**Kick-off: town and commuting bicycle**

Our dealers are asking for a flat-bar hybrid bicycle for adults who ride to work and run errands on paved but broken town streets, all year and in all weather. We plan 20,000 a year. It is a mid-priced product: cost weighs as much as weight does, and looks come after both.

Targets:
- Rider up to 100 kg. Bicycle no heavier than 14 kg, because many owners carry it upstairs.
- Full width no more than 680 mm, for hallways and cycle stores.
- Gearing from 2.3 m or less per crank turn for steep streets to 8 m or more for open road.
- A stop at 5 m/s² in rain, on the front brake alone.
- Braking and changing gear without letting go of the grips.
- Loads: 1,000 N on one pedal, 300 N on one grip, and 1,000 N on the broad part of the saddle at any of its settings. Nothing under the saddle load may yield at 1.5 times that figure.
- Saddle height adjustable over at least 120 mm without tools. Both wheels must also come out without tools.
- At least 5 mm between tyres and frame or fork, so that grit passes.

It must take tyres on the 622 mm bead seat, which our dealers stock. Tyres, tubes and brake linings must be ordinary trade parts. It lives outdoors, with rain and road salt. Strength and braking will be tested to ISO 4210. Dealers fit lamps, reflectors, bell and stand, so leave those out.

We are a metalworking and moulding shop that builds complete bicycles. Two limits: we cannot draw a seamless tube down to a taper, and we have no press for coining. Buy in complete units where the trade makes them better than we can.

## Design

**What the loads ask for**

I start with the stop. Rider and bicycle come to about 112 kg, so 5 m/s² needs 560 N at the front tyre, and I size for 600 N. At a tyre radius of 345 mm that is 207 N·m. The hardest pedalling case is 1,000 N on a 170 mm crank, or 170 N·m. The saddle case matters most with the post fully up and the saddle fully back.

A brake on the rim has the better radius and needs only about 680 N of friction. But if wet pads grip at 0.1, each must press with 3.4 kN. A rim never runs quite true, so its pads need a wide gap, and the lever's stroke is spent on closing it and not on force. The hollow rim wears too. I choose hydraulic discs with 160 mm rotors. Their pads stand only 0.3 mm off, so nearly the whole stroke can be geared into force. The price is the load on the fork: at a pad radius of 72 mm the friction is 207,000/72 = 2.9 kN, all of it entering the left fork blade.

**A stiff frame and a steel fork**

The frame is a welded diamond in 6061 aluminium. The down tube is 41 x 1.8 mm. A steel tube of that diameter and mass would have a 0.6 mm wall, which is hard to weld at this rate; with a 1 mm wall it is 65% heavier. Aluminium loses strength at the welds, so the whole frame goes out afterwards to be solution treated and aged back to T6. Bearing seats, the post's bore and the bracket threads are finished after welding.

The fork is rigid. A suspension fork usually adds well over a kilogram and would eat the mass margin; 33 mm tyres take the small bumps. The brake decides the fork's material. Just above the brake tab, 190 mm up the blade, the blade is 26.1 mm across with a wall of about 2 mm. Its stress there is (600 x 345 + 300 x 190)/840 mm³ = 314 MPa. That is above the yield of 6061-T6, so the fork is steel. Its blades taper from 31.8 to 18 mm, which we cannot make, so I buy them seamless in 25CrMo4, bent and mitred. We turn the steerer, forge the fork ends and blank the tab. Small lips on the fork ends hold a loose wheel.

The blades' axes stand 58 mm from the midplane. Over 5 mm fork ends they would stand at 55 mm, and the front rotor's screw heads would pass the left blade by only 1.7 mm. That does for low heads, but a dealer who fits taller ones would have them rub, and that could jam the front wheel. So the fork ends are 8 mm thick, with their inner faces 100 mm apart for the hub. The gap is then 4.7 mm, or 2.4 mm with ordinary cap heads. The front quick release is ordered 6 mm longer to suit.

The stays have to dodge three things. Beside the rotor each chainstay's axis runs 72 mm from the midplane. Its inner face is then at 61 mm and the rotor's outer face at 54.2 mm, a gap of 6.8 mm. It then bends inward to pass the crank and reaches the bracket shell 19.8 mm out. Beside the tyre its axis is 34 mm from the tyre's centre, so 34 − 11 − 16.5 leaves 6.5 mm.

The right dropout carries a separate derailleur hanger, screwed on, so a fall bends a cheap plate and not the frame.

**Gears and drive**

The range asked for is 8/2.3 = 3.5 to 1. A single front ring with an 11–32 cassette gives 2.9. Reaching 3.5 that way takes a 39-tooth sprocket and wider steps. Two rings, 46 and 30, with eight sprockets give 2.17 m x 30/32 = 2.03 m and 2.17 m x 46/11 = 9.07 m per crank turn. Trigger shifters and brake levers sit just inboard of the grips.

In the lowest gear the freehub carries 170 x 32/30 = 181 N·m. Three pawls, each acting about 11.15 mm from the axis, take 5.4 kN each. I make them straight struts, 3 mm thick and 7.6 mm wide, so that they are mostly in compression. They are metal injection moulded in 42CrMo4 and hardened. The freehub body is sintered, since its pawl pockets and splines all run along one axis.

The chainrings and seven larger sprockets are blanked from C45. Their tooth chamfers are ground, because we cannot coin them. The 11-tooth sprocket has no room for splines under its teeth, so it is moulded with its own collar. The rings are riveted to the crank's four-arm spider. This saves screws, but a worn ring means a new right crank assembly.

**Wheels**

The rims are hollow 6061 extrusions, 23 mm wide, rolled to a hoop and joined over a bonded sleeve. Each wheel has 32 stainless spokes, crossed three times so that they carry drive and brake torque. I use the same flange spacing front and rear, so one 285 mm spoke serves all 64 places. Hub shells are forged and turned. Hubs are 100 and 135 mm wide, and quick releases clamp both wheels.

**Where the rider touches it**

The bar is 22.2 mm tube with a 3 mm wall and shallow bends. A swaged sleeve brings its centre to the stem's 25.4 mm, so no tube has to be bulged. With 300 N at the very end, the stress at the sleeve's edge is 300 x 252/770 = 98 MPa.

The 27.2 mm seatpost slides in a reamed seat tube, closed by a quick-release collar. It can rise 53 mm and sink 96 mm from its middle setting while at least 80 mm stays in the tube.

The saddle has a shell of glass-filled nylon, a foam pad and two 7 mm rails of hardened 42CrMo4. One screw clamps the rails and sets tilt and reach. In the middle setting the rails' tails stand 39 mm behind the clamp, and this lever decides how far back the saddle may go. With 19 mm of rearward travel it would be 58 mm, and at 1.5 times the load the rails would reach 750 x 58/33.7 = 1,290 MPa against a yield of about 1,250. So the rails' front bends begin 4 mm ahead of the clamp and stop the saddle there. Tipped 10° nose-up, the tails, which end 45 mm above the clamped rails, swing 7 mm farther back; the lever is then at most 39 + 4 + 7 = 50 mm, and each rail sees 500 x 50/33.7 = 740 MPa. Riders who sit far back lose 15 mm by it.

**Bought units and order of assembly**

I buy the derailleurs, shifters, brakes with adapters, chain, bracket cartridge, headset, quick releases, tyres, tubes, bearings and fork blades. Exposed alloy parts are anodised or painted, and the frame and fork are painted.

Frame and fork are welded, finished and painted first. Hubs get their bearings, axles and freehub; then the wheels are laced, trued and fitted with tyres, rotors and cassette. Headset, bracket cartridge and hanger go into the frame, followed by fork, stem, wheels and brake calipers, with the levers still hanging on their hoses. Cranks, derailleurs and chain come next, then bar, controls and lines. The line guides are open saddles with cable ties, so the brakes go on already filled and bled. Saddle and pedals are last.

**Check against the brief**

- Mass, 14 kg: I specify 12.0 kg, and my estimate as made is 12.5 kg. It should be met, but the bought units' masses are estimates, so it is to be weighed.
- Width, 680 mm: met, 610 mm over the grips.
- Gearing: met, 2.03 and 9.07 m.
- Wet stop at 5 m/s²: to be tested, along with the left blade's fatigue life.
- Hands stay on the grips: met, the brake levers' tips lie about 35 mm and the thumb levers' about 117 mm from the bar's ends, and the grips reach in to 122 mm.
- Pedal and grip loads: the bar's 98 MPa is well below its yield of at least 240, but the pedals, the drive and the welded frame are to be tested.
- Saddle load: the rails meet it. At 1.5 times the load, with the saddle fully back and tipped nose-up, they reach 750 x 50/33.7 = 1,110 MPa against a yield of about 1,250. The 6061-T6 post meets it too: fully up, with the saddle set the same way and the load 153 mm behind the post's axis at the collar, it bends at 1,500 x 153/1,120 = 205 MPa against a yield of at least 240. The strength of the shell, post head and seat tube and the clamp's hold on the tilt are to be tested.
- Saddle height, 120 mm: met, 149 mm without tools.
- Wheels out without tools: met.
- Tyre clearance, 5 mm: met, 6.5 mm at the chainstays.
- 622 mm tyres and ordinary tubes: met, 33-622 and 700 x 28-35C. Ordinary brake linings: not shown yet; the caliper must be one whose pads the trade stocks.
- Rain and salt: to be tested.
- ISO 4210: to be tested.
- Cost: not costed; it has to be worked out for 20,000 a year before release.

design.py (build123d, millimetres) builds the pieces and their assembly, and ends with product, the parts list, where each made piece names the folder of its shop programs. Part 1 of 3:

FILE: design.py
"""Hybrid bicycle: welded aluminium frame, steel fork, 2 x 8 gears, hydraulic disc brakes."""
from functools import cache
from math import acos, asin, atan2, cos, degrees, hypot, radians, sin, tan

from build123d import *


# Frame. Side views use u forward, v up and w toward the drive side.
TYRE_R, REAR_X, FRONT_X, BRACKET_DROP = 345, -435, 605, 62
SEAT_ANGLE, HEAD_ANGLE, RAKE, FORK_LENGTH = 73, 70.5, 43, 402
SEAT_D, SEAT_WALL, SEAT_LENGTH, SEAT_SLIT = 31.75, 2.5, 483, 26
TOP_D, TOP_WALL, DOWN_D, DOWN_WALL = 31, 1.6, 41, 1.8
HEAD_D, HEAD_END_D, HEAD_BORE, HEAD_LENGTH = 43, 46, 37, 114
CUP_D, CUP_DEPTH, CUP_SEAT, CUP_FLANGE = 41.4, 7, 9, 0.8  # pressed cups of a ZS41 headset
TOP_ON_SEAT, TOP_ON_HEAD, DOWN_ON_HEAD, STAYS_ON_SEAT = 439, 79, 54, 436
SHELL_D, SHELL_W, SHELL_THREAD, SHELL_PITCH = 42, 68, 34.8, 1.058  # BSA 1.37 x 24, left-hand on the drive side
CHAINSTAY_D, SEATSTAY_D, STAY_WALL, STAY_SLOT = 22, 16, 2, 16  # welds close the slotted ends, and their beads are left off
CHAINSTAY_END, SEATSTAY_END, SEATSTAY_SLOPE = 30, (10, 38.5), 47
CHAINSTAY_W, SEATSTAY_W, STAY_END_W, STAY_BEND_R = 19.8, 8.5, 72, 100  # splay of the stays
CHAINSTAY_BENDS, SEATSTAY_BENDS = [(65, STAY_END_W), (160, 52.5)], [(70, STAY_END_W)]  # along the stay, and w: room for rotor, crank and tyre
REAR_W, FRONT_W, DROPOUT_T, FORK_END_T = 67.5, 50, 6, 8  # hubs 135 and 100 wide; the thick fork ends hold the blades clear of the rotor's screws
HANGER_T, HANGER_PLATE, HANGER_RECESS, HANGER_STEP = 7.5, 4, 1.5, -14.3  # the derailleur's face lies 8.5 outside the hub's nut
HANGER_EYE, HANGER_SCREW, HANGER_FRONT, HANGER_TOP, HANGER_CORNER, B_STOP = (-16, -25), (4, 19.5), 13, 29, 7, 205
BOTTLE_PITCH, BOTTLE_ON_SEAT, BOTTLE_ON_DOWN = 64, 186, 232
GUIDE_L, GUIDE_W, GUIDE_H, GUIDE_EYE, HOSE_D = 16, 8, 7.8, 8.8, 5
DRAFT, SLIT, TIGHT, BEARING_TIGHT, VENT_D = 5, 2, 0.08, 0.012, 3
# Fork and cockpit
STEERER_D, STEERER_BORE, STAR_D, CROWN_D, CROWN_SEAT = 28.6, 24.6, 25, 33, 30  # 1 1/8 inch threadless
STEERER_FOOT, STEERER_TOP, CROWN_DROP, RACE_Z = -47, 186, 20, -2
BLADE_D, BLADE_TIP_D, BLADE_TIP, BLADE_TOP = 31.8, 18, 24, 305
BLADE_WALL, BLADE_TIP_WALL, PLUG_D, PLUG_L, TAB_T, TAB_TOP = 1.6, 2.5, 12.4, 10, 5, 190  # swaging thickens the wall toward the tip
SHOULDER_R, SHOULDER_SLOPE = 50, 25
SPACER_Z, SPACER_D, SPACER_H, SPACERS = 121, 34, 10, 3
STEM_L, STEM_RISE, STEM_H, STEM_D, STEM_CLAMP_D, STEM_W = 80, -7, 40, 32, 37, 40
PINCH_X, PINCH_Z, PINCH_W, FACE_Y, FACE_Z, FACE_T, CLAMP_GAP = -20.5, 10, 13, 13, 18, 6, 1
FACEPLATE_W = STEM_W - 2
BAR_D, BAR_WALL, BAR_BEND_R = 22.2, 3, 70
BAR_CLAMP_D, BAR_SLEEVE_L = 25.4, 96
BAR_HALF = [(0, 60, 0), (8, 124, 15), (-19, 300, 30)]
GRIP_D, GRIP_BORE, GRIP_L, GRIP_END = 30, 21.6, 122, 3
LEVER_AT, SHIFTER_AT, LEVER_DIP, LEVER_PIVOT, LEVER_SWING = -130, -146, 29, (47, 0, 9), 16
THUMB_PIVOT, THUMB_SWING = (24, -51, -6), 30
EAR_R, EAR_W, LEVER_EAR, SHIFTER_EAR = 16, 6, -90, 180  # the ears of their bands
# Seat
POST_D, POST_PLAY, POST_INSIDE, POST_FOOT, POST_TOP, COLLAR_D, COLLAR_H = 27.2, 0.04, 22, 350, 620, 39, 14
COLLAR_SCREW_X, COLLAR_EAR_W, COLLAR_LEVER_RISE = -21.5, 11, 5
SPIGOT_D, SPIGOT_L, SPIGOT_TIGHT = 22.4, 40, 0.05
POST_HEAD_W, SETBACK, RAIL_RISE, CLAMP_L, CLAMP_W = 30, 25.5, 27, 34, 54
CRADLE_R, TILT_Z, TILT, TILT_SLOTS, BARREL_NUT, SADDLE_SCREW_Z = 32, 19, 10, {1: (15, 8.4), -1: (19, 8.4)}, (14, 25), -21  # the saddle tilts about its barrel nut
RAIL_D, RAIL_Y, RAIL_BEND_R = 7, 22, 14  # 7 mm rails, 44 apart
RAIL = [(-56, 28, 45), (-56, 28, 20), (-35, RAIL_Y, 0), (25.2, RAIL_Y, 0), (96, 3.6, 42), (138.5, 3.6, 42)]  # the front bends stop the saddle 4 behind its middle setting
SOCKET_D, SOCKET_DEPTH, SOCKET_PLAY, NOSE_RIBS, NOSE_SCREW, TAIL_SCREW, KEEPER_T = 12, 9, 0.15, (104, 131), 143, (-74, 14), 2.5
SADDLE = [(-115, 6, 42, 43), (-114, 14, 42, 47), (-111.5, 25, 41.5, 52), (-107, 37, 41, 56), (-100, 49, 39, 59), (-90, 60, 36, 60), (-77, 68, 31, 59), (-62, 71, 24, 58),
          (-47, 70, 16, 57), (-32, 64, 13, 56), (-17, 54, 17, 56), (0, 43, 24, 56), (20, 34, 29, 57), (42, 30, 33, 59), (65, 27, 36, 61), (88, 25, 37, 62), (110, 23, 37, 62),
          (128, 21.5, 36, 61), (142, 20, 35, 58), (152, 17.5, 35, 55), (159, 14, 35, 51), (163, 10, 35, 46), (165, 6, 35, 41), (166, 3, 35, 36)]  # x, half width, rim, top
PAD_T, SADDLE_SHELL_T = 6, 2.5
# Wheels
RIM_R, BEAD_R, TYRE_W, TYRE_WALL, SIPES, TREAD_ANGLE = 292, 311, 33, 2.2, 40, 47
RIM_OUTER = [(3.8, 0), (9.2, 8), (11.5, 16), (11.5, 25), (8.8, 25), (8.8, 23.3), (10, 23), (10, 19), (7, 19), (4.5, 16.5)]  # ETRTO 622 x 17C
RIM_CHAMBER = [(4.6, 3.3), (8.1, 8.5), (10.3, 16.2), (10.3, 17.8), (7.5, 17.8), (5, 15.3)]  # walls of 1.2
RIM_SLEEVE, RIM_SLEEVE_ARC = ([(4.6, 3.4), (8, 8.5), (9.9, 15.2)], [(4, 4.8), (6.9, 9), (8.3, 14)]), 9  # it bridges the rim's joint, opposite the valve
SPOKES, CROSSES, SPOKE_D, SPOKE_L, SPOKE_LEG, SPOKE_BEND_R = 32, 3, 2, 285, 4.3, 2
SPOKE_HEAD_D, SPOKE_HEAD_H, SPOKE_THREAD, SPOKE_THREAD_L = 3.8, 1.2, 2.3, 14
FLANGES, FLANGE_R, FLANGE_T, FLANGE_SLOPE, SPOKE_CIRCLE, SPOKE_HOLE = (20, -33), 34, 2.8, 1.1, 30, 2.6
NIPPLE_SEAT, VALVE_ANGLE, REAR_TURN, FRONT_TURN = RIM_R + 1, -180 / SPOKES, -140, 110.5
AXLE_D, REAR_AXLE_D, FRONT_AXLE_D, AXLE_BORE, AXLE_BODY_D, NUT_L, NUT_AF = 12, 10, 9, 5.2, 14, 13.5, 17  # hub insides
BEARING_D, BEARING_W = 28, 8
DRIVE_BEARING, SLEEVE_L, RATCHET_W, RATCHET_T = 7, 11.5, 15.5, 8
SEAL_BORE, SEAL_D, SEAL_W = 40, 47, 4
RATCHET_D, RATCHET_TIP, RATCHET_ROOT, RATCHET_TEETH, LOBES, LOBE_D = 40, 15.5, 17, 18, 6, 5
CARRIER_R, PAWL_COUNT, PAWL_AT, PAWL_LEAN, PAWL_HEEL, PAWL_L, PAWL_T, PAWL_W = 15, 3, 11.3, 9.5, 2, 9.4, 3, 7.6
PAWL_SPRING_D, PAWL_SPRING_WIRE, PAWL_SPRING_L, PAWL_SPRING_AT = 2.3, 0.25, 4.8, -7.2
SPLINE_D, SPLINE_ROOT, SPLINES, SPLINE_L, FREEHUB_L, FREEHUB_FLANGE = 34.6, 32.4, 9, 33.3, 35, 24  # HG body for 8 speeds
LOCK_THREAD, LOCK_PITCH = 30.6, 1.058  # HG lockring, 30.6 x 24
# Brakes: 160 rotors on ISO six-bolt hubs, IS tabs, and adapters to post mount
ROTOR_R, ROTOR_T, ROTOR_CIRCLE, ROTOR_SCREWS, ROTOR_INSET = 80, 2, 22, 6, 7.5
FRONT_ROTOR, REAR_ROTOR, FRONT_TAB_W = FRONT_W - 10.5, REAR_W - 15.3, FRONT_W + 4  # ISO rotor seats and the IS tab's face
IS_PITCH, REAR_IS, FRONT_IS, REAR_TAB_ANGLE, FRONT_TAB_ANGLE = 51, (35.2, -18.7), (43, -25), 139, 190  # IS holes 39.9 and 78.1 from the axle behind, 49.7 and 87.3 in front
POST_X, POST_YS, MOUNT_D, CALIPER_FOOT, PAD_R, PAD_ANGLE, PAD_GAP = 56, (-2, -76.2), 12, 8, 72, -31, 0.3
REAR_BRAKE_ANGLE, FRONT_BRAKE_ANGLE = 136, 192
# Drive
PITCH, LINKS, ROLLER_D, PLATE_H, ROLLER_SEAT, TOOTH_ANGLE = 12.7, 112, 7.7, 8.2, 3.95, 22  # 1/2 x 3/32 inch chain
TOOTH_CHAMFER, RING_GATES, PEG_CIRCLE, PEG_D, PEG_H, COG_COLLAR_D = 0.6, 4, 83, 4, 1.2, 36
RINGS, RING_WS, RING_T, RIVET_CIRCLE, RIVET_D, RING_SPACER_D = (46, 30), (50.5, 43.5), 2, 48, 6, 11
SPROCKETS, SPROCKET_W, SPROCKET_STEP, SPROCKET_T = (11, 13, 15, 18, 21, 24, 28, 32), 62.6, 4.8, 1.8
CRANK_L, CRANK_ANGLE, CRANK_HUB, CRANK_INNER, CRANK_PARTING, CRANK_OUTER, SPIDER_TOP = 170, -6, 47, 61, 64.5, 77, 67.5
SPINDLE_END, SQUARE, SQUARE_TAPER, BOLT_SEAT = 61, 12.65, 2, 63.5  # JIS square taper
PEDAL_THREAD, PEDAL_PITCH, PEDAL_L, PEDAL_W, PEDAL_H, PEDAL_WALL = 14.29, 1.27, 64, 74, 24, 3.5  # 9/16 x 20, left-hand on the left
PEDAL_START, PEDAL_AXLE_D, BUSH_D, BUSH_L, BUSH_PLAY, BARREL_D = 9.2, 12, 14, 12, 0.14, 21
PULLEYS, GUIDE_PULLEY, CAGE_L, CAGE_PIVOT, CAGE_SWING = (13, 15), (19, -61), 66, (39, -74), [-56, 90]
LINK_AT, LINK_L, LINK_SLANT, LINK_SWING, LINK_PINS = (-24, -48, 90), 60, 48, 57, [(0, 0), (-6.7, -12.3)]
FRONT_BAND, FRONT_SHIFT = 100, RING_WS[0] - RING_WS[1]

UP = (Align.CENTER, Align.CENTER, Align.MIN)
X, Y, Z = Vector(1, 0, 0), Vector(0, 1, 0), Vector(0, 0, 1)
FLIP = Rot(180, 0, 0)


def at(place, *point):
    return (place * Pos(*point)).position


def way(place, *vector):
    return at(place, *vector) - place.position


def polar(r, angle, z=0):
    return Vector(r * cos(radians(angle)), r * sin(radians(angle)), z)


def side(x, z):
    return Location(Plane((x, 0, z), X, -Y))


def aim(start, along, across=None):
    """A place at start whose z points along; x is square to across."""
    return Location(Plane(origin=start, x_dir=None if across is None else across.cross(along), z_dir=along))


BRACKET, REAR, FRONT = side(0, TYRE_R - BRACKET_DROP), side(REAR_X, TYRE_R), side(FRONT_X, TYRE_R)
SEAT = Location(BRACKET.position, (0, SEAT_ANGLE - 90, 0))
STEER = Location(FRONT.position, (0, HEAD_ANGLE - 90, 0)) * Pos(-RAKE, 0, FORK_LENGTH)
CROWN = at(STEER, 0, 0, -CROWN_DROP)
FORK = aim(FRONT.position, CROWN - FRONT.position, Y)
FORK_LEAN = HEAD_ANGLE - degrees(atan2(RAKE, FORK_LENGTH - CROWN_DROP))
STEM = STEER * Pos(0, 0, SPACER_Z + SPACERS * SPACER_H + STEM_H / 2)
STEM_NOSE = Rot(0, -STEM_RISE, 0) * Pos(STEM_L, 0, 0)
BAR = Pos(at(STEM * STEM_NOSE, 0, 0, 0))
POST_HEAD = SEAT * Pos(0, 0, POST_TOP)
RAILS = Pos(POST_HEAD.position + Vector(-SETBACK, 0, RAIL_RISE))
COLLAR = SEAT * Pos(0, 0, SEAT_LENGTH - COLLAR_H / 2)
CRANK = BRACKET * Rot(0, 0, CRANK_ANGLE)
DROPOUT_W, BLADE_W, HANGER_FACE = REAR_W + DROPOUT_T / 2, FRONT_W + FORK_END_T, REAR_W + DROPOUT_T - HANGER_RECESS + HANGER_PLATE
CHAINSTAY_SLOPE = degrees(atan2(-BRACKET_DROP, -REAR_X))
FRONT_WHEEL = FRONT * Rot(0, 0, FRONT_TURN) * FLIP
REAR_BRAKE = REAR * Location((0, 0, -REAR_ROTOR - ROTOR_T / 2), (0, 0, REAR_BRAKE_ANGLE))
FRONT_BRAKE = FRONT * Location((0, 0, -FRONT_ROTOR - ROTOR_T / 2), (0, 0, FRONT_BRAKE_ANGLE))
PAD = Location(polar(PAD_R, PAD_ANGLE), (0, 0, PAD_ANGLE))
LINKAGE = REAR * Location(LINK_AT, (90 - LINK_SLANT, 0, 0))


# ---- Common features
def hole(start, along, d, depth, pitch=0, through=False):
    """A drilled hole; with a pitch, a tapped one."""
    return dict(at=Vector(start), along=Vector(along).normalized(), d=d, depth=depth, pitch=pitch, through=through)


def drill(holes):
    if holes:
        add([aim(h["at"], h["along"]) * Solid.make_cylinder(h["d"] / 2, h["depth"]) for h in holes], mode=Mode.SUBTRACT)


def rod(start, along, d, length, mode=Mode.ADD):
    with Locations(aim(start, Vector(along))):
        Cylinder(d / 2, length, align=UP, mode=mode)


def corner_arcs(corners):
    """For each corner (x, y, radius): where its arc begins, its middle, and where it ends."""
    points = [Vector(c[0], c[1]) for c in corners]
    for i, (p, corner) in enumerate(zip(points, corners)):
        a, b = (points[i - 1] - p).normalized(), (points[(i + 1) % len(points)] - p).normalized()
        half, r = acos(a.dot(b)) / 2, corner[2] if len(corner) > 2 else 0
        yield p + a * r / tan(half), p + (a + b).normalized() * (r / sin(half) - r), p + b * r / tan(half)


def outline(corners):
    """A face with straight sides and rounded corners."""
    arcs = list(corner_arcs(corners))
    edges = [Edge.make_three_point_arc(*a) for a in arcs if a[0] != a[2]]
    edges += [Edge.make_line(a[2], b[0]) for a, b in zip(arcs, arcs[1:] + arcs[:1])]
    face = Face(Wire(edges))
    return face if face.normal_at().Z > 0 else -face


def slab(corners, z0, z1, mode=Mode.ADD, taper=0):
    """Extrudes an outline from z0 to z1."""
    face = Pos(0, 0, z0) * outline(corners)
    extrude(face if z1 > z0 else -face, abs(z1 - z0), taper=taper, mode=mode)


def around(corners, count, start=0):
    """Corners (radius, angle, rounding), repeated round the origin."""
    return [(*tuple(polar(r, start + a + 360 * k / count))[:2], rounding) for k in range(count) for r, a, rounding in corners]


def both_sides(half):
    return half + [(-x, *rest) for x, *rest in reversed(half)]


def turned(profile, mode=Mode.ADD):
    """Revolves corners (radius, z) about z."""
    revolve(Plane.XZ * outline(profile), Axis.Z, mode=mode)


def make_ring(d, bore, length):
    with BuildPart() as ring:
        Cylinder(d / 2, length, align=UP)
        Cylinder(bore / 2, length, align=UP, mode=Mode.SUBTRACT)
    return ring.part


def make_turned(profile, holes=()):
    with BuildPart() as piece:
        turned(profile)
        drill(holes)
    return piece.part


def make_bent(points, radius, d, wall=0, holes=()):
    with BuildPart() as piece:
        with BuildLine() as path:
            FilletPolyline(points, radius=radius)
        with BuildSketch(Plane(points[0], z_dir=Vector(points[1]) - Vector(points[0]))):
            Circle(d / 2)
            if wall:
                Circle(d / 2 - wall, mode=Mode.SUBTRACT)
        sweep(path=path.wire())
        drill(holes)
    return piece.part


# ---- Frame
def frame_tube(start, end, d, wall, copes, short=0):
    """A tube from start to end; each cope (point, axis, diameter) is the tube that it is mitred to."""
    place = aim(start, end - start, Y)
    own = place.inverse()
    holes = [hole(at(own, point - axis * 2 * d), way(own, axis), size, 4 * d) for point, axis, size in copes]
    return dict(place=place, d=d, wall=wall, length=round((end - start).length - short), holes=holes)


def frame_stay(start, end, d, bends, cope, short=0):
    """A stay leaves its dropout along z, and bends inward to the tube that it is mitred to; a vent for welding."""
    place, inward = aim(start, Vector(end.X - start.X, 0, end.Z - start.Z), Y), -Y * start.Y / STAY_END_W
    own, (point, axis, size) = place.inverse(), cope
    path = [Vector(), *(inward * (STAY_END_W - w) + Z * z for z, w in bends)]
    last = (at(own, end) - path[-1]).normalized()
    holes = [hole(at(own, point - axis * 2 * d), way(own, axis), size, 4 * d), hole(inward * (d / 2 + 1) + Z * 2 * STAY_SLOT, -inward, VENT_D, STAY_WALL + 2)]
    return dict(place=place, d=d, path=path + [at(own, end) - last * short], holes=holes, slot=inward * (STAY_END_W - DROPOUT_W) + Z * STAY_SLOT, leg=place * aim(path[-1], last, Y))


def bottle_holes(first, toward, d):
    return [hole((toward * (d / 2 + 1), 0, first + k * BOTTLE_PITCH), (-toward, 0, 0), 7, 8) for k in (0, 1)]


SEAT_AXIS, STEER_AXIS = way(SEAT, Z), way(STEER, Z)
ON_SHELL, ON_HEAD = (BRACKET.position, Y, SHELL_D), lambda z: (at(STEER, 0, 0, z), STEER_AXIS, HEAD_D)
ON_SEAT = lambda z: (at(SEAT, 0, 0, z), SEAT_AXIS, SEAT_D)
SEAT_TUBE = frame_tube(SEAT.position, at(SEAT, 0, 0, SEAT_LENGTH), SEAT_D, SEAT_WALL, [ON_SHELL])
TOP_TUBE = frame_tube(at(SEAT, 0, 0, TOP_ON_SEAT), at(STEER, 0, 0, TOP_ON_HEAD), TOP_D, TOP_WALL, [ON_SEAT(TOP_ON_SEAT), ON_HEAD(TOP_ON_HEAD)])
DOWN_TUBE = frame_tube(SEAT.position, at(STEER, 0, 0, DOWN_ON_HEAD), DOWN_D, DOWN_WALL, [ON_SHELL, ON_SEAT(0), ON_HEAD(DOWN_ON_HEAD)])
SEAT_TUBE["holes"] += bottle_holes(BOTTLE_ON_SEAT, 1, SEAT_D)
DOWN_TUBE["holes"] += bottle_holes(BOTTLE_ON_DOWN, -1, DOWN_D)
POST_BORE = hole((0, 0, SEAT_LENGTH), -Z, POST_D, SEAT_LENGTH - BOTTLE_ON_SEAT - BOTTLE_PITCH)
CHAINSTAY = frame_stay(at(REAR, polar(CHAINSTAY_END, CHAINSTAY_SLOPE, STAY_END_W)), at(BRACKET, 0, 0, CHAINSTAY_W), CHAINSTAY_D, CHAINSTAY_BENDS, ON_SHELL)
SEATSTAYS = {s: frame_stay(at(REAR, *SEATSTAY_END, s * STAY_END_W), at(SEAT, 0, -s * SEATSTAY_W, STAYS_ON_SEAT), SEATSTAY_D, SEATSTAY_BENDS, ON_SEAT(STAYS_ON_SEAT), 4) for s in (1, -1)}
LEFT_CHAINSTAY = REAR * Rot(0, 0, CHAINSTAY_SLOPE) * FLIP * (REAR * Rot(0, 0, CHAINSTAY_SLOPE)).inverse() * CHAINSTAY["place"]


def make_tube(tube):
    with BuildPart() as piece:
        add(make_ring(tube["d"], tube["d"] - 2 * tube["wall"], tube["length"]))
        drill(tube["holes"])
    return piece.part


def make_seat_tube():
    with BuildPart() as piece:
        add(make_tube(SEAT_TUBE))
        drill([POST_BORE])
        with BuildSketch(Plane.YZ):
            with Locations((0, SEAT_LENGTH)):
                SlotOverall(2 * SEAT_SLIT, SLIT, rotation=90)
        extrude(amount=-SEAT_D, mode=Mode.SUBTRACT)
    return piece.part


def make_stay(stay):
    with BuildPart() as piece:
        add(make_bent(stay["path"], STAY_BEND_R, stay["d"], STAY_WALL, stay["holes"]))
        with BuildSketch(Plane(stay["slot"] - Z * STAY_SLOT, Z, X)):
            SlotCenterToCenter(2 * STAY_SLOT, DROPOUT_T)
        extrude(amount=stay["d"], both=True, mode=Mode.SUBTRACT)
    return piece.part


def mirrored(half, z=0):
    """A profile from its half on one side of z."""
    return half + [(r, 2 * z - h, *rest) for r, h, *rest in reversed(half)]


HEAD_OUTSIDE = mirrored([(HEAD_END_D / 2 - 0.5, 0), (HEAD_END_D / 2, 0.5), (HEAD_END_D / 2, 8), (HEAD_D / 2, 14)], HEAD_LENGTH / 2)
HEAD_INSIDE = mirrored([(CUP_D / 2 + 0.3, 0), ((CUP_D - TIGHT) / 2, 0.6), ((CUP_D - TIGHT) / 2, CUP_SEAT), (HEAD_BORE / 2, CUP_SEAT)], HEAD_LENGTH / 2)
HEAD_VENT = [hole((-HEAD_D / 2 - 1, 0, TOP_ON_HEAD + 4), X, 6, 8)]
SHELL_THREAD_L = 18
SHELL_THREADS = [hole((0, 0, s * SHELL_W / 2), (0, 0, -s), SHELL_THREAD, SHELL_THREAD_L, SHELL_PITCH) for s in (1, -1)]
SHELL_BORE = SHELL_THREAD - SHELL_PITCH
SHELL_DRAIN = [hole(polar(SHELL_D / 2 + 1, -SEAT_ANGLE), polar(-1, -SEAT_ANGLE), 5, SHELL_D + 2)]  # drains the seat tube

def make_head_tube():
    return make_turned(HEAD_OUTSIDE + HEAD_INSIDE[::-1], HEAD_VENT)


def make_bracket_shell():
    return make_turned(mirrored([(SHELL_BORE / 2, -SHELL_W / 2), (SHELL_D / 2, -SHELL_W / 2)]), SHELL_THREADS + SHELL_DRAIN)


def tang(start, slope, half, length):
    """The two corners of a dropout's tongue."""
    return [(*tuple(Vector(start) + Vector(length, s * half).rotate(Axis.Z, slope))[:2], 2) for s in (-1, 1)]


def rotated(corners, angle):
    return [(*tuple(Vector(x, y).rotate(Axis.Z, angle))[:2], r) for x, y, r in corners]

def tab_holes(first, angle):
    """The two holes (x, y, diameter) of an IS brake tab."""
    return rotated([(first[0], first[1] - k * IS_PITCH, 6.2) for k in (0, 1)], angle)


def axle_slot(d):
    return [(s * (d + 0.2) / 2, v, r) for s, v, r in ((-1, -25, 0), (-1, (d + 0.2) / 2, d / 2 + 0.05), (1, (d + 0.2) / 2, d / 2 + 0.05), (1, -25, 0))]


def lead_in(tip, face, s):
    """The slope that lets the hub's nut in, on the inner face of a dropout whose metal lies toward s."""
    extrude(Plane.YZ * outline([(tip - 1, face), (tip + 4, face), (tip - 1, face + s * 1.6)]), 15, both=True, mode=Mode.SUBTRACT)


DROPOUT = [(-13, -14, 4), (14, -14, 4), *tang(polar(CHAINSTAY_END, CHAINSTAY_SLOPE), CHAINSTAY_SLOPE, 11.5, STAY_SLOT), (14, 12, 9), *tang(SEATSTAY_END, SEATSTAY_SLOPE, 8.6, STAY_SLOT)]
DROPOUTS = {  # outline, holes
    1: (DROPOUT + [(-5, 30, 10), (-13, 6, 8)], [hole((*HANGER_SCREW, DROPOUT_T / 2 - HANGER_RECESS), -Z, 4, DROPOUT_T - HANGER_RECESS, 0.7, True)]),
    -1: (DROPOUT + [(33, 78, 3), *rotated([(43, -77.5, 7), (43, -11, 7)], REAR_TAB_ANGLE), (-13, 10, 15)],
         [hole((x, y, DROPOUT_T / 2 + 1), -Z, d, DROPOUT_T + 2) for x, y, d in tab_holes(REAR_IS, REAR_TAB_ANGLE)])}
RECESS = [(-25, -20), (HANGER_FRONT + 0.2, -20), (HANGER_FRONT + 0.2, HANGER_TOP + 0.2, HANGER_CORNER), (-25, HANGER_TOP + 0.2)]


def dropout_forging(s):
    with BuildPart() as forging:
        for half in (1, -1):
            slab(DROPOUTS[s][0], 0, half * DROPOUT_T / 2, taper=DRAFT)
        lead_in(DROPOUT[0][1], -s * DROPOUT_T / 2, s)
    return forging.part


def make_dropout(s):
    with BuildPart() as piece:
        add(dropout_forging(s))
        slab(axle_slot(REAR_AXLE_D), -DROPOUT_T, DROPOUT_T, Mode.SUBTRACT)
        if s > 0:
            slab(RECESS, DROPOUT_T / 2 - HANGER_RECESS, DROPOUT_T, Mode.SUBTRACT)
        drill(DROPOUTS[s][1])
    return piece.part


def by_eye(r, angle, rounding):
    return *tuple(Vector(HANGER_EYE) + polar(r, angle))[:2], rounding


B_TAB = [by_eye(8.6, B_STOP, 1), by_eye(14.5, B_STOP, 1), by_eye(14.5, B_STOP + 35, 4)]  # the stop of the derailleur's B screw
HANGER = [(-4, HANGER_TOP, 7), (-13, 8, 10), (-15, -9, 10), (-26, -19, 8), *B_TAB, (-5, -33, 8), (-5.1, 5.1, 5), (5.1, 5.1, 5), (5.1, -12, 2.5), (HANGER_FRONT, -12, 2.5),
          (HANGER_FRONT, HANGER_TOP, HANGER_CORNER)]
HANGER_HOLES = [hole((*HANGER_EYE, 0), -Z, 10, HANGER_T, 1, True), hole((*HANGER_SCREW, 0), -Z, 4.5, HANGER_T)]  # M10 x 1 derailleur eye


def make_hanger():
    """Its plate lies in the dropout's recess, and bends before the frame does."""
    with BuildPart() as piece:
        slab(HANGER, 0, -HANGER_T)
        slab([(-40, HANGER_STEP), (40, HANGER_STEP), (40, 40), (-40, 40)], -HANGER_PLATE, -HANGER_T, Mode.SUBTRACT)
        drill(HANGER_HOLES)
    return piece.part


GUIDE = both_sides([(GUIDE_L / 2, 0, 0.4), (GUIDE_L / 2, 2, 0.4), (5.5, 3, 1), (4.5, GUIDE_H, 1)])
GUIDE_WINDOW = (0, 3.4, 3.6)


def make_line_guide():
    """An open saddle: a tie through its window holds the line in its groove."""
    with BuildPart() as piece:
        slab(GUIDE, -GUIDE_W / 2, GUIDE_W / 2)
        rod((*GUIDE_WINDOW[:2], -GUIDE_W), Z, GUIDE_WINDOW[2], 2 * GUIDE_W, Mode.SUBTRACT)
        rod((-GUIDE_L, GUIDE_EYE, 0), X, HOSE_D, 2 * GUIDE_L, Mode.SUBTRACT)
    return piece.part


def on_tube(tube, z, angle, part="place"):
    return tube[part] * Location(Plane(polar(tube["d"] / 2, angle, z), Z, Z.cross(polar(1, angle))))


GUIDES = [*(on_tube(TOP_TUBE, z, 0) for z in (88, 270, 449)), *(on_tube(DOWN_TUBE, z, a) for z in (535, 75) for a in (50, -50)),
          on_tube(CHAINSTAY, 45, 0), *(on_tube(SEATSTAYS[-1], z, 180, "leg") for z in (105, 255))]


# ---- Fork
STEERER = [(CROWN_D / 2, STEERER_FOOT), (CROWN_D / 2, RACE_Z), ((CROWN_SEAT + TIGHT) / 2, RACE_Z), ((CROWN_SEAT + TIGHT) / 2, CUP_DEPTH), (STEERER_D / 2, CUP_DEPTH + 3),
           (STEERER_D / 2, STEERER_TOP - 0.4), (STEERER_D / 2 - 0.4, STEERER_TOP)]
STAR_SEAT = hole((0, 0, STEERER_TOP), -Z, STAR_D, 30)
BLADE_VENT = hole((0, -CROWN_D, -CROWN_DROP - 8), Y, 6, 2 * CROWN_D)


def make_steerer():
    return make_turned([(STEERER_BORE / 2, STEERER_FOOT), *STEERER, (STEERER_BORE / 2, STEERER_TOP)], [STAR_SEAT, BLADE_VENT])


def make_blade(s):
    """One seamless unicrown blade from steerer to fork end, swaged, bent and mitred as tube mills sell it."""
    top, axis = (CROWN - FRONT.position).length, way(FORK.inverse(), STEER_AXIS)
    points = [(0, -s * BLADE_W, BLADE_TOP), (0, -s * BLADE_W, top - BLADE_W * tan(radians(SHOULDER_SLOPE))), (0, 0, top)]
    with BuildPart() as unit:
        add(make_bent(points, SHOULDER_R, BLADE_D, BLADE_WALL, [hole(Z * top + axis * 25, -axis, CROWN_D, 60)]))
        with Locations((0, -s * BLADE_W, 0)):
            add(make_turned([(BLADE_TIP_D / 2 - BLADE_TIP_WALL, BLADE_TIP), (BLADE_TIP_D / 2, BLADE_TIP), (BLADE_D / 2, BLADE_TOP), (BLADE_D / 2 - BLADE_WALL, BLADE_TOP)]))
    return unit.part


FORK_END = both_sides([(13, -15, 5), (13, 8, 12), (6.5, BLADE_TIP - 2, 1)])


def fork_end_forging():
    """A plate whose outer face lies on the blade's axis, and a plug for the blade's tip."""
    r = BLADE_TIP_D / 2
    with BuildPart() as forging:
        slab(FORK_END, 0, -FORK_END_T, taper=DRAFT)
        lead_in(FORK_END[0][1], -FORK_END_T, 1)
        with Locations((-8.2, -10, 0), (8.2, -10, 0)):  # lips that keep a loose wheel in
            Cone(2, 1.2, 1, align=UP)
        with Locations(Rot(-90, 0, 0)):
            add(make_turned([(0, 12), (r, BLADE_TIP - 4), (r, BLADE_TIP - 1.5), (PLUG_D / 2, BLADE_TIP + 0.18), (PLUG_D / 2, BLADE_TIP + PLUG_L - 1), (0, BLADE_TIP + PLUG_L)]))
    return forging.part


def make_fork_end():
    with BuildPart() as piece:
        add(fork_end_forging())
        slab(axle_slot(FRONT_AXLE_D), -2 * FORK_END_T, FORK_END_T, Mode.SUBTRACT)
    return piece.part


def on_blade(v, off=0, rounding=0):
    return -off - BLADE_TIP_D / 2 - (BLADE_D - BLADE_TIP_D) / 2 * (v - BLADE_TIP) / (BLADE_TOP - BLADE_TIP), v, rounding


# The tab's long tail leads the brake's torque into the thick part of the blade
BRAKE_TAB = ([on_blade(BLADE_TIP + 4, 0, 1), on_blade(TAB_TOP, 0, 1), on_blade(TAB_TOP, 3, 1.5), on_blade(112, 9, 80),
              *rotated([(FRONT_IS[0] + 7.5, y, 7) for y in (-81, -17)], FRONT_TAB_ANGLE - 90 + FORK_LEAN)], [], tab_holes(FRONT_IS, FRONT_TAB_ANGLE - 90 + FORK_LEAN))


# ---- Stem and bar
PINCH_HOLES = [h for z in (PINCH_Z, -PINCH_Z) for h in (hole((PINCH_X, -PINCH_W, z), Y, 5.5, PINCH_W), hole((PINCH_X, 0, z), Y, 5, PINCH_W, 0.8, True))]
FACE_SCREWS = [(y, z) for y in (FACE_Y, -FACE_Y) for z in (FACE_Z, -FACE_Z)]
STEM_HOLES = [hole((0, 0, STEM_H), -Z, STEERER_D, 2 * STEM_H), hole(at(STEM_NOSE, 0, 0, 0), way(STEM_NOSE, -X), 22, STEM_L - 26),
              hole(at(STEM_NOSE, 0, -STEM_W, 0), Y, BAR_CLAMP_D, 2 * STEM_W), *PINCH_HOLES,
              *(hole(at(STEM_NOSE, -CLAMP_GAP, y, z), way(STEM_NOSE, -X), 5, 15, 0.8) for y, z in FACE_SCREWS)]


def stem_forging():
    with BuildPart() as forging:
        turned(mirrored([(0, -STEM_H / 2 - 2.2), (STEM_CLAMP_D / 2, -STEM_H / 2 - 0.8)]))
        rod((0, 0, 0), way(STEM_NOSE, X), STEM_D, STEM_L - 8)
        nose = Plane(STEM_NOSE * Plane.XZ.location) * outline([(1.5, -FACE_Z - 6, 2), (1.5, FACE_Z + 6, 2), (-13, FACE_Z + 6, 5), (-21, 0, 25), (-13, -FACE_Z - 6, 5)])
        for face in (nose, -nose):
            extrude(face, STEM_W / 2, taper=3)
        with Locations(*(aim((PINCH_X, 0, z), s * Y) for z in (PINCH_Z, -PINCH_Z) for s in (1, -1))):
            Cone(6.2, 5.4, PINCH_W, align=UP)
    return forging.part


def make_stem():
    with BuildPart() as piece:
        add(stem_forging())
        with Locations((0, 0, STEM_H / 2 + 2), (0, 0, -STEM_H / 2 - 2)):
            Box(STEM_CLAMP_D + 2, STEM_CLAMP_D + 2, 4, mode=Mode.SUBTRACT)
        split(bisect_by=Plane(at(STEM_NOSE, -CLAMP_GAP, 0, 0), z_dir=way(STEM_NOSE, -X)))
        drill(STEM_HOLES)
        with Locations((PINCH_X, 0, 0)):
            Box(STEM_D, SLIT, 2 * STEM_H, mode=Mode.SUBTRACT)
    return piece.part


def faceplate_section():
    with BuildSketch() as section:
        Circle(BAR_CLAMP_D / 2 + 4)
        with Locations((CLAMP_GAP + FACE_T / 2, 0)):
            RectangleRounded(FACE_T, 2 * FACE_Z + 11, 2)
        split(bisect_by=Plane.YZ.offset(CLAMP_GAP))
        Circle(BAR_CLAMP_D / 2, mode=Mode.SUBTRACT)
    return section.face()


FACE_HOLES = [h for z, y in FACE_SCREWS for h in (hole((BAR_D, y, z), -X, 9.5, BAR_D - CLAMP_GAP - FACE_T), hole((BAR_D, y, z), -X, 5.5, BAR_D))]


def make_faceplate():
    with BuildPart() as piece:
        extrude(faceplate_section(), FACEPLATE_W / 2, both=True)
        drill(FACE_HOLES)
    return piece.part


BAR_PATH = [(x, -y, z) for x, y, z in reversed(BAR_HALF)] + BAR_HALF
TOP_CAP = [(3.3, -2), (STEERER_D / 2 - 0.2, -2), (STEERER_D / 2 - 0.2, 0), (SPACER_D / 2, 0), (SPACER_D / 2, 1.5), (9, 5), (5.5, 5), (5.5, 1), (3.3, 1)]


BAR_SLEEVE = mirrored([(BAR_D / 2, BAR_SLEEVE_L / 2), (BAR_D / 2 + 0.6, BAR_SLEEVE_L / 2), (BAR_CLAMP_D / 2, BAR_SLEEVE_L / 2 - 12)])


def make_handlebar():
    return make_bent(BAR_PATH, BAR_BEND_R, BAR_D, BAR_WALL)


def make_grip():
    r = GRIP_D / 2
    return make_turned([(0, 0), (GRIP_BORE / 2, 0), (GRIP_BORE / 2, -GRIP_L), (r, -GRIP_L, 1), (r, 6 - GRIP_L, 1), (r - 0.7, 8 - GRIP_L, 1), (r - 0.7, -7, 1), (r, -5, 1), (r, GRIP_END, 2.5), (0, GRIP_END)])


def bar_end(s, along=0, dip=0):
    """A place on the bar's right (1) or left (-1) end: z outward, x forward."""
    inner, end = (Vector(x, -s * y, z) for x, y, z in BAR_HALF[1:])
    return BAR * aim(end, end - inner, Z * s) * Location((0, 0, along), (0, 0, -s * dip))


# ---- Seat
COLLAR_HOLES = [hole((0, 0, COLLAR_H), -Z, SEAT_D, 2 * COLLAR_H), hole((COLLAR_SCREW_X, -COLLAR_EAR_W - 1, 0), Y, 5.5, 2 * COLLAR_EAR_W + 2),
                *(hole((COLLAR_SCREW_X, s * (COLLAR_EAR_W + 2), 0), -s * Y, 9, 2) for s in (1, -1))]


def collar_forging():
    with BuildPart() as forging:
        for s in (1, -1):
            slab([(COLLAR_SCREW_X - 6.5, -COLLAR_EAR_W - 0.5, 2), (0, -COLLAR_EAR_W - 0.5), (0, COLLAR_EAR_W + 0.5), (COLLAR_SCREW_X - 6.5, COLLAR_EAR_W + 0.5, 2)], 0, s * 5.5, taper=DRAFT)
        turned([(0, -COLLAR_H / 2), (COLLAR_D / 2 - 0.6, -COLLAR_H / 2, 1.5), (COLLAR_D / 2, 0), (COLLAR_D / 2 - 0.6, COLLAR_H / 2, 1.5), (0, COLLAR_H / 2)])
    return forging.part


def make_seat_collar():
    with BuildPart() as piece:
        add(collar_forging())
        drill(COLLAR_HOLES)
        with Locations((COLLAR_SCREW_X, 0, 0)):
            Box(COLLAR_D / 2, SLIT, 2 * COLLAR_H, mode=Mode.SUBTRACT)
    return piece.part


SPIGOT_SEAT = hole((0, 0, POST_TOP - POST_FOOT), -Z, SPIGOT_D, SPIGOT_L + 3)


def make_seatpost():
    with BuildPart() as piece:
        add(make_ring(POST_D - POST_PLAY, POST_INSIDE, POST_TOP - POST_FOOT))
        drill([SPIGOT_SEAT])
    return piece.part


ON_RAILS = POST_HEAD.inverse() * RAILS  # the rails' axes, seen from the head
POST_HEAD_SIDE = [(-19, -7, 2), (-19, -17, 3), (-9, -25, 6), (15, -26, 8), (41, -19, 4), (43, -7, 3), (19, -7, 3), (0, -11, 25)]
SPIGOT = [((SPIGOT_D + SPIGOT_TIGHT) / 2 - 0.6, -SPIGOT_L), ((SPIGOT_D + SPIGOT_TIGHT) / 2, 2 - SPIGOT_L), ((SPIGOT_D + SPIGOT_TIGHT) / 2, 0)]
POST_HEAD_HOLES = [hole(at(ON_RAILS, 0, 0, SADDLE_SCREW_Z - 8), way(ON_RAILS, Z), d, depth) for d, depth in ((14, 8), (8.5, 20))]
SPIGOT_BORE = hole((0, 0, -SPIGOT_L), Z, 16, SPIGOT_L - 14)


def post_head_forging():
    r = POST_D / 2
    with BuildPart() as forging:
        flank = Plane(ON_RAILS * Plane.XZ.location) * outline(POST_HEAD_SIDE)
        for face in (flank, -flank):
            extrude(face, POST_HEAD_W / 2, taper=3)
        turned([(0, -SPIGOT_L - 2), (SPIGOT_D / 2 + 1, -SPIGOT_L - 1), (SPIGOT_D / 2 + 1, -2), (r, -1), (r, 6), (0, 10)])
    return forging.part


def make_post_head():
    with BuildPart() as piece:
        add(post_head_forging())
        turned([(0, -SPIGOT_L - 5), (0, -SPIGOT_L), *SPIGOT, (POST_D / 2 + 1, 0), (POST_D / 2 + 1, -SPIGOT_L - 5)], Mode.SUBTRACT)
        rod(at(ON_RAILS, 0, -POST_HEAD_W, TILT_Z), Y, 2 * CRADLE_R, 2 * POST_HEAD_W, Mode.SUBTRACT)
        drill([*POST_HEAD_HOLES, SPIGOT_BORE])
    return piece.part


def clamp_section(s):
    """The side view of the clamp over the rails (1), with a seat for the barrel nut, or of the rocker under them (-1)."""
    with BuildSketch() as section:
        add(outline(both_sides([(CLAMP_L / 2, s * CLAMP_GAP, 0.5), *([(CLAMP_L / 2, 10, 2), (12, 16.5, 2)] if s > 0 else [(CLAMP_L / 2, -CRADLE_R)])])))
        with Locations((0, TILT_Z)):
            Circle(BARREL_NUT[0] / 2, mode=Mode.SUBTRACT) if s > 0 else Circle(CRADLE_R, mode=Mode.INTERSECT)
    return section.face()


def make_rail_clamp(s):
    with BuildPart() as piece:
        extrude(clamp_section(s), CLAMP_W / 2, both=True)
        for y in (RAIL_Y, -RAIL_Y):
            rod((-CLAMP_L, 0, y), X, RAIL_D, 2 * CLAMP_L, Mode.SUBTRACT)
        with BuildSketch(Plane.XZ):
            SlotOverall(*TILT_SLOTS[s])
        extrude(amount=CRADLE_R, both=True, mode=Mode.SUBTRACT)
    return piece.part


def rail_path(s):
    return [(x, -s * y, z) for x, y, z in RAIL]


@cache
def saddle_dome(inset):
    """The saddle's outer form, or the form that lies inset under it."""
    back, nose, ribs = SADDLE[0][0], SADDLE[-1][0], []
    for x, half, rim, top in SADDLE:
        wide, high = (size * (1 - inset / hypot(size, 12)) for size in (half, top - rim + 3))
        section = Matrix([[0, 0, 1, x - inset * (2 * x - back - nose) / (nose - back)], [0, wide, 0, 0], [-high, 0, 0, rim - 3]])
        ribs.append(Wire.make_circle(1).transform_geometry(section))
    return Solid.make_loft(ribs)


@cache
def under_saddle():
    """All that lies below the saddle's rim."""
    rim = [(-150, SADDLE[0][2] + 3), *((x, z) for x, _, z, _ in SADDLE[3:-4]), (200, SADDLE[-1][2])]
    with BuildPart() as below:
        with BuildSketch(Plane.XZ):
            with BuildLine():
                Spline(rim)
                Polyline(rim[-1], (rim[-1][0], -40), (rim[0][0], -40), rim[0])
            make_face()
        extrude(amount=110, both=True)
    return below.part


def saddle_room(inset):
    with BuildPart() as room:
        add([under_saddle(), saddle_dome(inset)])
    return room.part

TAIL_TOP, NOSE_FOOT = RAIL[0][2] - SOCKET_DEPTH, RAIL[-1][2] - RAIL_D / 2
SADDLE_BOSSES = [(TAIL_SCREW[0], TAIL_SCREW[1], TAIL_TOP), (TAIL_SCREW[0], -TAIL_SCREW[1], TAIL_TOP), (NOSE_SCREW, 0, NOSE_FOOT)]

def shell_room():
    """The room under the shell, less the ribbed sockets of the rails' tails, the two bridges that stand on their noses, and three screw bosses."""
    _, y, z = RAIL[-1]
    with BuildPart() as room:
        add(saddle_room(PAD_T + SADDLE_SHELL_T))
        for s in (1, -1):
            end = Vector(rail_path(s)[0])
            loft([Pos(end + (-8, 0, -SOCKET_DEPTH)) * Face.make_rect(8, 2), Pos(end + (-24, 0, 12)) * Face.make_rect(40, 2.6)], mode=Mode.SUBTRACT)
            with Locations(end - Z * SOCKET_DEPTH):
                Cone(SOCKET_D / 2, SOCKET_D / 2 + 0.4, 30, align=UP, mode=Mode.SUBTRACT)
            rod(end, -Z, RAIL_D + SOCKET_PLAY, SOCKET_DEPTH + 1)
        for x in NOSE_RIBS:
            extrude(Pos(x, 0, NOSE_FOOT + 1) * Face.make_rect(2.4, 44), 20, taper=-0.6, mode=Mode.SUBTRACT)
            extrude(Plane.YZ.offset(x) * outline(both_sides([(y + RAIL_D / 2 + 0.1, NOSE_FOOT - 0.5), (y + RAIL_D / 2 + 0.1, z + RAIL_D / 2, RAIL_D / 2)])), 3, both=True)
        for boss, depth in zip(SADDLE_BOSSES, (13, 13, 8.5)):
            with Locations(boss):
                Cone(4, 4.3, 25, align=UP, mode=Mode.SUBTRACT)
                Cylinder(1.35, depth, align=UP)
    return room.part


KEEPER = [(124, -9, 3), (NOSE_SCREW + 6, -5, 4), (NOSE_SCREW + 6, 5, 4), (124, 9, 3)]


def make_nose_keeper():
    with BuildPart() as piece:
        slab(KEEPER, NOSE_FOOT - KEEPER_T, NOSE_FOOT)
        rod(SADDLE_BOSSES[2], -Z, 4, KEEPER_T, Mode.SUBTRACT)
    return piece.part


def under_rail(along, below):
    """A point of the side view, so far along the rails' rear slope and so far under them."""
    foot, slope = Vector(RAIL[2][::2]), (Vector(RAIL[1][::2]) - Vector(RAIL[2][::2])).normalized()
    return tuple(foot + slope * along + slope.rotate(Axis.Z, 90) * (RAIL_D / 2 + below))[:2]


TAIL_RIM = [under_rail(20, 0), (-65, TAIL_TOP), (-96, TAIL_TOP)]


def tail_form(corners, half):
    """A side view that widens upward, for draft."""
    with BuildPart() as form:
        extrude(Plane.XZ * outline(corners), 2 * half, both=True)
        extrude(Plane.YZ * outline(both_sides([(half, 0), (half + 1.5, 60)])), 120, both=True, mode=Mode.INTERSECT)
    return form.part


def tail_room():
    with BuildPart() as room:
        add(tail_form([TAIL_RIM[0], (TAIL_RIM[0][0], 45), (-99.5, 45), (-84.5, 26.5, 7), (*under_rail(27, 0), 5)], 31.8))
        with Locations(*((x, y, 0) for x, y, _ in SADDLE_BOSSES[:2])):
            Cone(7, 6.2, TAIL_TOP, align=UP, mode=Mode.SUBTRACT)
    return room.part


def make_tail_bumper():
    """Screwed to the shell, its lip passes under both rails and keeps them in their sockets."""
    with BuildPart() as piece:
        add(tail_form([*TAIL_RIM, (-86, 24, 10), (*under_rail(27, 3), 2), under_rail(20, 3)], 34.3))
        add(tail_room(), mode=Mode.SUBTRACT)
        for x, y, z in SADDLE_BOSSES[:2]:
            with Locations((x, y, 0)):
                Cone(4.6, 3.8, z - KEEPER_T, align=UP, mode=Mode.SUBTRACT)
                Cylinder(2, z, align=UP, mode=Mode.SUBTRACT)
    return piece.part


def make_saddle_layer(inset, room):
    with BuildPart() as piece:
        add(saddle_dome(inset))
        add(room, mode=Mode.SUBTRACT)
    return piece.part


# ---- Wheels. The front wheel is laced like the rear one, and turned over.
def lacing(k):
    """Spoke k: its hole in the flange, its elbow, its seat in the rim, and the way from its head to its elbow."""
    flange, lean, angle = FLANGES[k % 2], 1 if k % 4 < 2 else -1, 360 * k / SPOKES
    eye, seat = polar(SPOKE_CIRCLE, angle + lean * CROSSES * 720 / SPOKES, flange), polar(NIPPLE_SEAT, angle)
    out = leg = Z * (lean if flange > 0 else -lean)
    elbow = eye
    for _ in range(3):  # the head touches the flange at one edge
        along = (seat - elbow).normalized()
        leg = (out - along * out.dot(along)).normalized()
        elbow = eye + leg * (SPOKE_LEG - (FLANGE_T / 2 + SPOKE_HEAD_D / 2 * abs(along.Z)) / abs(leg.Z))
    return eye, elbow, seat, leg


LACING = [lacing(k) for k in range(SPOKES)]
SPOKE_PLACES = [Location(Plane(elbow, leg.cross((seat - elbow).cross(leg)), leg)) for _, elbow, seat, leg in LACING]
NIPPLE_PLACES = [aim(seat, seat - elbow) for _, elbow, seat, _ in LACING]
SPOKE_PATH = [(0, 0, -SPOKE_LEG - SPOKE_HEAD_H), (0, 0, 0), (SPOKE_L, 0, 0)]
SPOKE_HOLES = [hole(eye + out * FLANGE_T, -out, SPOKE_HOLE, 2 * FLANGE_T) for eye, *_ in LACING for out in [Z if eye.Z > 0 else -Z]]
VALVE_HOLE = hole(polar(BEAD_R, VALVE_ANGLE), polar(-1, VALVE_ANGLE), 6.5, 22)
NIPPLE_HOLE, NIPPLE_ACCESS, POINT_SLOPE, RIM_JOINT = 4.5, 7.5, tan(radians(31)), VALVE_ANGLE + 180


def make_spoke():  # 14 gauge, thread FG 2.3
    with BuildPart() as piece:
        add(make_bent(SPOKE_PATH, SPOKE_BEND_R, SPOKE_D))
        rod(SPOKE_PATH[0], Z, SPOKE_HEAD_D, SPOKE_HEAD_H)
        rod(SPOKE_PATH[2], -X, SPOKE_THREAD, SPOKE_THREAD_L)
    return piece.part


def rim_ring(section, mode=Mode.ADD):
    turned([(RIM_R + h, w) for w, h in both_sides(section)], mode)


def make_rim():
    seat = make_turned([(0, -4), (NIPPLE_HOLE / 2, -4), (NIPPLE_HOLE / 2, NIPPLE_HOLE / 2 * POINT_SLOPE), (NIPPLE_ACCESS / 2, NIPPLE_ACCESS / 2 * POINT_SLOPE), (NIPPLE_ACCESS / 2, 20), (0, 20)])
    with BuildPart() as piece:
        rim_ring(RIM_OUTER)
        rim_ring(RIM_CHAMBER, Mode.SUBTRACT)
        with Locations(NIPPLE_PLACES):
            add(seat, mode=Mode.SUBTRACT)
        drill([VALVE_HOLE])
        with Locations(Rot(0, 0, RIM_JOINT) * Pos(BEAD_R, 0, 0)):
            Box(50, 0.1, 30, mode=Mode.SUBTRACT)  # the spokes draw the ends together
    return piece.part


def make_rim_sleeve():
    outer, inner = (outline([(RIM_R + h, w) for w, h in both_sides(half)]) for half in RIM_SLEEVE)
    with BuildPart() as piece:
        revolve(Plane.XZ * (outer - inner), Axis.Z, RIM_SLEEVE_ARC)
    return piece.part


def flange(w):
    """Outside the holes its outer face slopes, so that the outer spokes lie on it."""
    s, half = w / abs(w), FLANGE_T / 2
    return [(r, w + s * z) for r, z in ((FLANGE_R - 0.3, -half), (FLANGE_R, 0.3 - half), (FLANGE_R, half - FLANGE_SLOPE), (SPOKE_CIRCLE, half))][::int(s)]


def bearing_seat(end, s):
    """A bearing's seat from the end of a shell inward."""
    return [(BEARING_D / 2 + 0.3, end), (SEAT_R, end - s * 0.6), (SEAT_R, end - s * BEARING_W), (HUB_BORE / 2, end - s * BEARING_W)]


HUB_BORE, BOSS_R, PILOT_R, BARREL_R = 22, 27, 16.5, 14
SEAT_R = (BEARING_D - BEARING_TIGHT) / 2
FRONT_END, REAR_END, HUB_MOUTH = FRONT_W - NUT_L, REAR_W - NUT_L, RATCHET_W + RATCHET_T + SEAL_W
NEAR, FAR = FLANGES
WAIST = [(18, FAR + FLANGE_T / 2), (BARREL_R, FAR + 8), (BARREL_R, NEAR - 24)]
HUBS = {  # outside from -z to +z, inside from +z to -z, the rotor's seat
    "front": ([(PILOT_R, -FRONT_END), (18, FAR - FLANGE_T / 2), *flange(FAR), *WAIST, (17, NEAR - FLANGE_T / 2), *flange(NEAR), (BOSS_R, NEAR + FLANGE_T / 2), (BOSS_R, FRONT_ROTOR),
               (PILOT_R, FRONT_ROTOR), (PILOT_R, FRONT_ROTOR + ROTOR_T)],
              [(BEARING_D / 2 + 0.3, FRONT_ROTOR + ROTOR_T), *bearing_seat(FRONT_END, 1), *bearing_seat(-FRONT_END, -1)[::-1]], FRONT_ROTOR),
    "rear": ([(PILOT_R, -REAR_END), (PILOT_R, -REAR_ROTOR), (BOSS_R, -REAR_ROTOR), (BOSS_R, FAR - FLANGE_T / 2), *flange(FAR), *WAIST, (25, NEAR - 7), (25, NEAR - FLANGE_T / 2), *flange(NEAR),
              (25, NEAR + FLANGE_T / 2), (25, HUB_MOUTH)],
             [(SEAL_D / 2, HUB_MOUTH), (SEAL_D / 2, HUB_MOUTH - SEAL_W), (RATCHET_D / 2, HUB_MOUTH - SEAL_W), (RATCHET_D / 2, RATCHET_W), (BEARING_D / 2 + 0.3, RATCHET_W),
              (SEAT_R, RATCHET_W - 0.6), (SEAT_R, DRIVE_BEARING), (HUB_BORE / 2, DRIVE_BEARING), *bearing_seat(-REAR_END, -1)[::-1]], -REAR_ROTOR)}
LOBE_HOLES = [hole(polar(RATCHET_D / 2 - 0.5, 360 * k / LOBES, RATCHET_W + RATCHET_T), -Z, LOBE_D, RATCHET_T) for k in range(LOBES)]


def rotor_holes(w):
    return [hole(polar(ROTOR_CIRCLE, 360 * k / ROTOR_SCREWS, w), (0, 0, -w), 5, 10, 0.8) for k in range(ROTOR_SCREWS)]


def make_hub(kind):
    outside, inside, rotor = HUBS[kind]
    return make_turned(outside + inside, SPOKE_HOLES + rotor_holes(rotor) + (LOBE_HOLES if kind == "rear" else []))


def axle_end(s, shoulder, width, stub, d):
    """From the bearing's shoulder outward: journal, M12 x 1 thread under the nut, and the stub in the dropout."""
    end = width + stub
    return [(r, s * w) for r, w in ((AXLE_BODY_D / 2, shoulder), (AXLE_D / 2, shoulder), (AXLE_D / 2, width - 1.5), (d / 2, width - 0.5), (d / 2, end - 0.7), (d / 2 - 0.7, end))]


AXLES = {"front": [axle_end(s, FRONT_END - BEARING_W, FRONT_W, FORK_END_T - 1, FRONT_AXLE_D) for s in (-1, 1)],
         "rear": [axle_end(-1, REAR_END - BEARING_W, REAR_W, DROPOUT_T - 1, REAR_AXLE_D), axle_end(1, DRIVE_BEARING, REAR_W, HANGER_FACE - REAR_W - 1, REAR_AXLE_D)]}


def make_axle(kind):
    left, right = AXLES[kind]
    return make_turned([(AXLE_BORE / 2, left[-1][1]), *left[::-1], *right, (AXLE_BORE / 2, right[-1][1])])


NUT_NOSE_D, NUT_NOSE_L, NUT_THREAD = 16, 2, [hole((0, 0, NUT_L), -Z, AXLE_D, NUT_L, 1, True)]
NUT_PROFILE = [(0, 0), (NUT_NOSE_D / 2, 0), (NUT_NOSE_D / 2, NUT_NOSE_L), (10, NUT_NOSE_L), (10, NUT_L - 1.7), (8.3, NUT_L), (0, NUT_L)]
SERRATION, SERRATION_H = around([(6.3, 0, 0), (8.1, 4, 0), (8.1, 16, 0)], 18), 0.4  # teeth that bite into the dropout


def make_axle_nut(holes=NUT_THREAD):
    with BuildPart() as piece:
        turned(NUT_PROFILE)
        with BuildSketch():
            RegularPolygon(NUT_AF / 2, 6, major_radius=False)
        extrude(amount=NUT_L, mode=Mode.INTERSECT)
        slab(SERRATION, NUT_L - SERRATION_H, NUT_L, Mode.SUBTRACT)
        drill(holes)
    return piece.part


# ---- Freehub
RATCHET = around([(RATCHET_TIP - 0.2, -39, 1), (RATCHET_ROOT + 0.1, -32, 0.5)], RATCHET_TEETH)
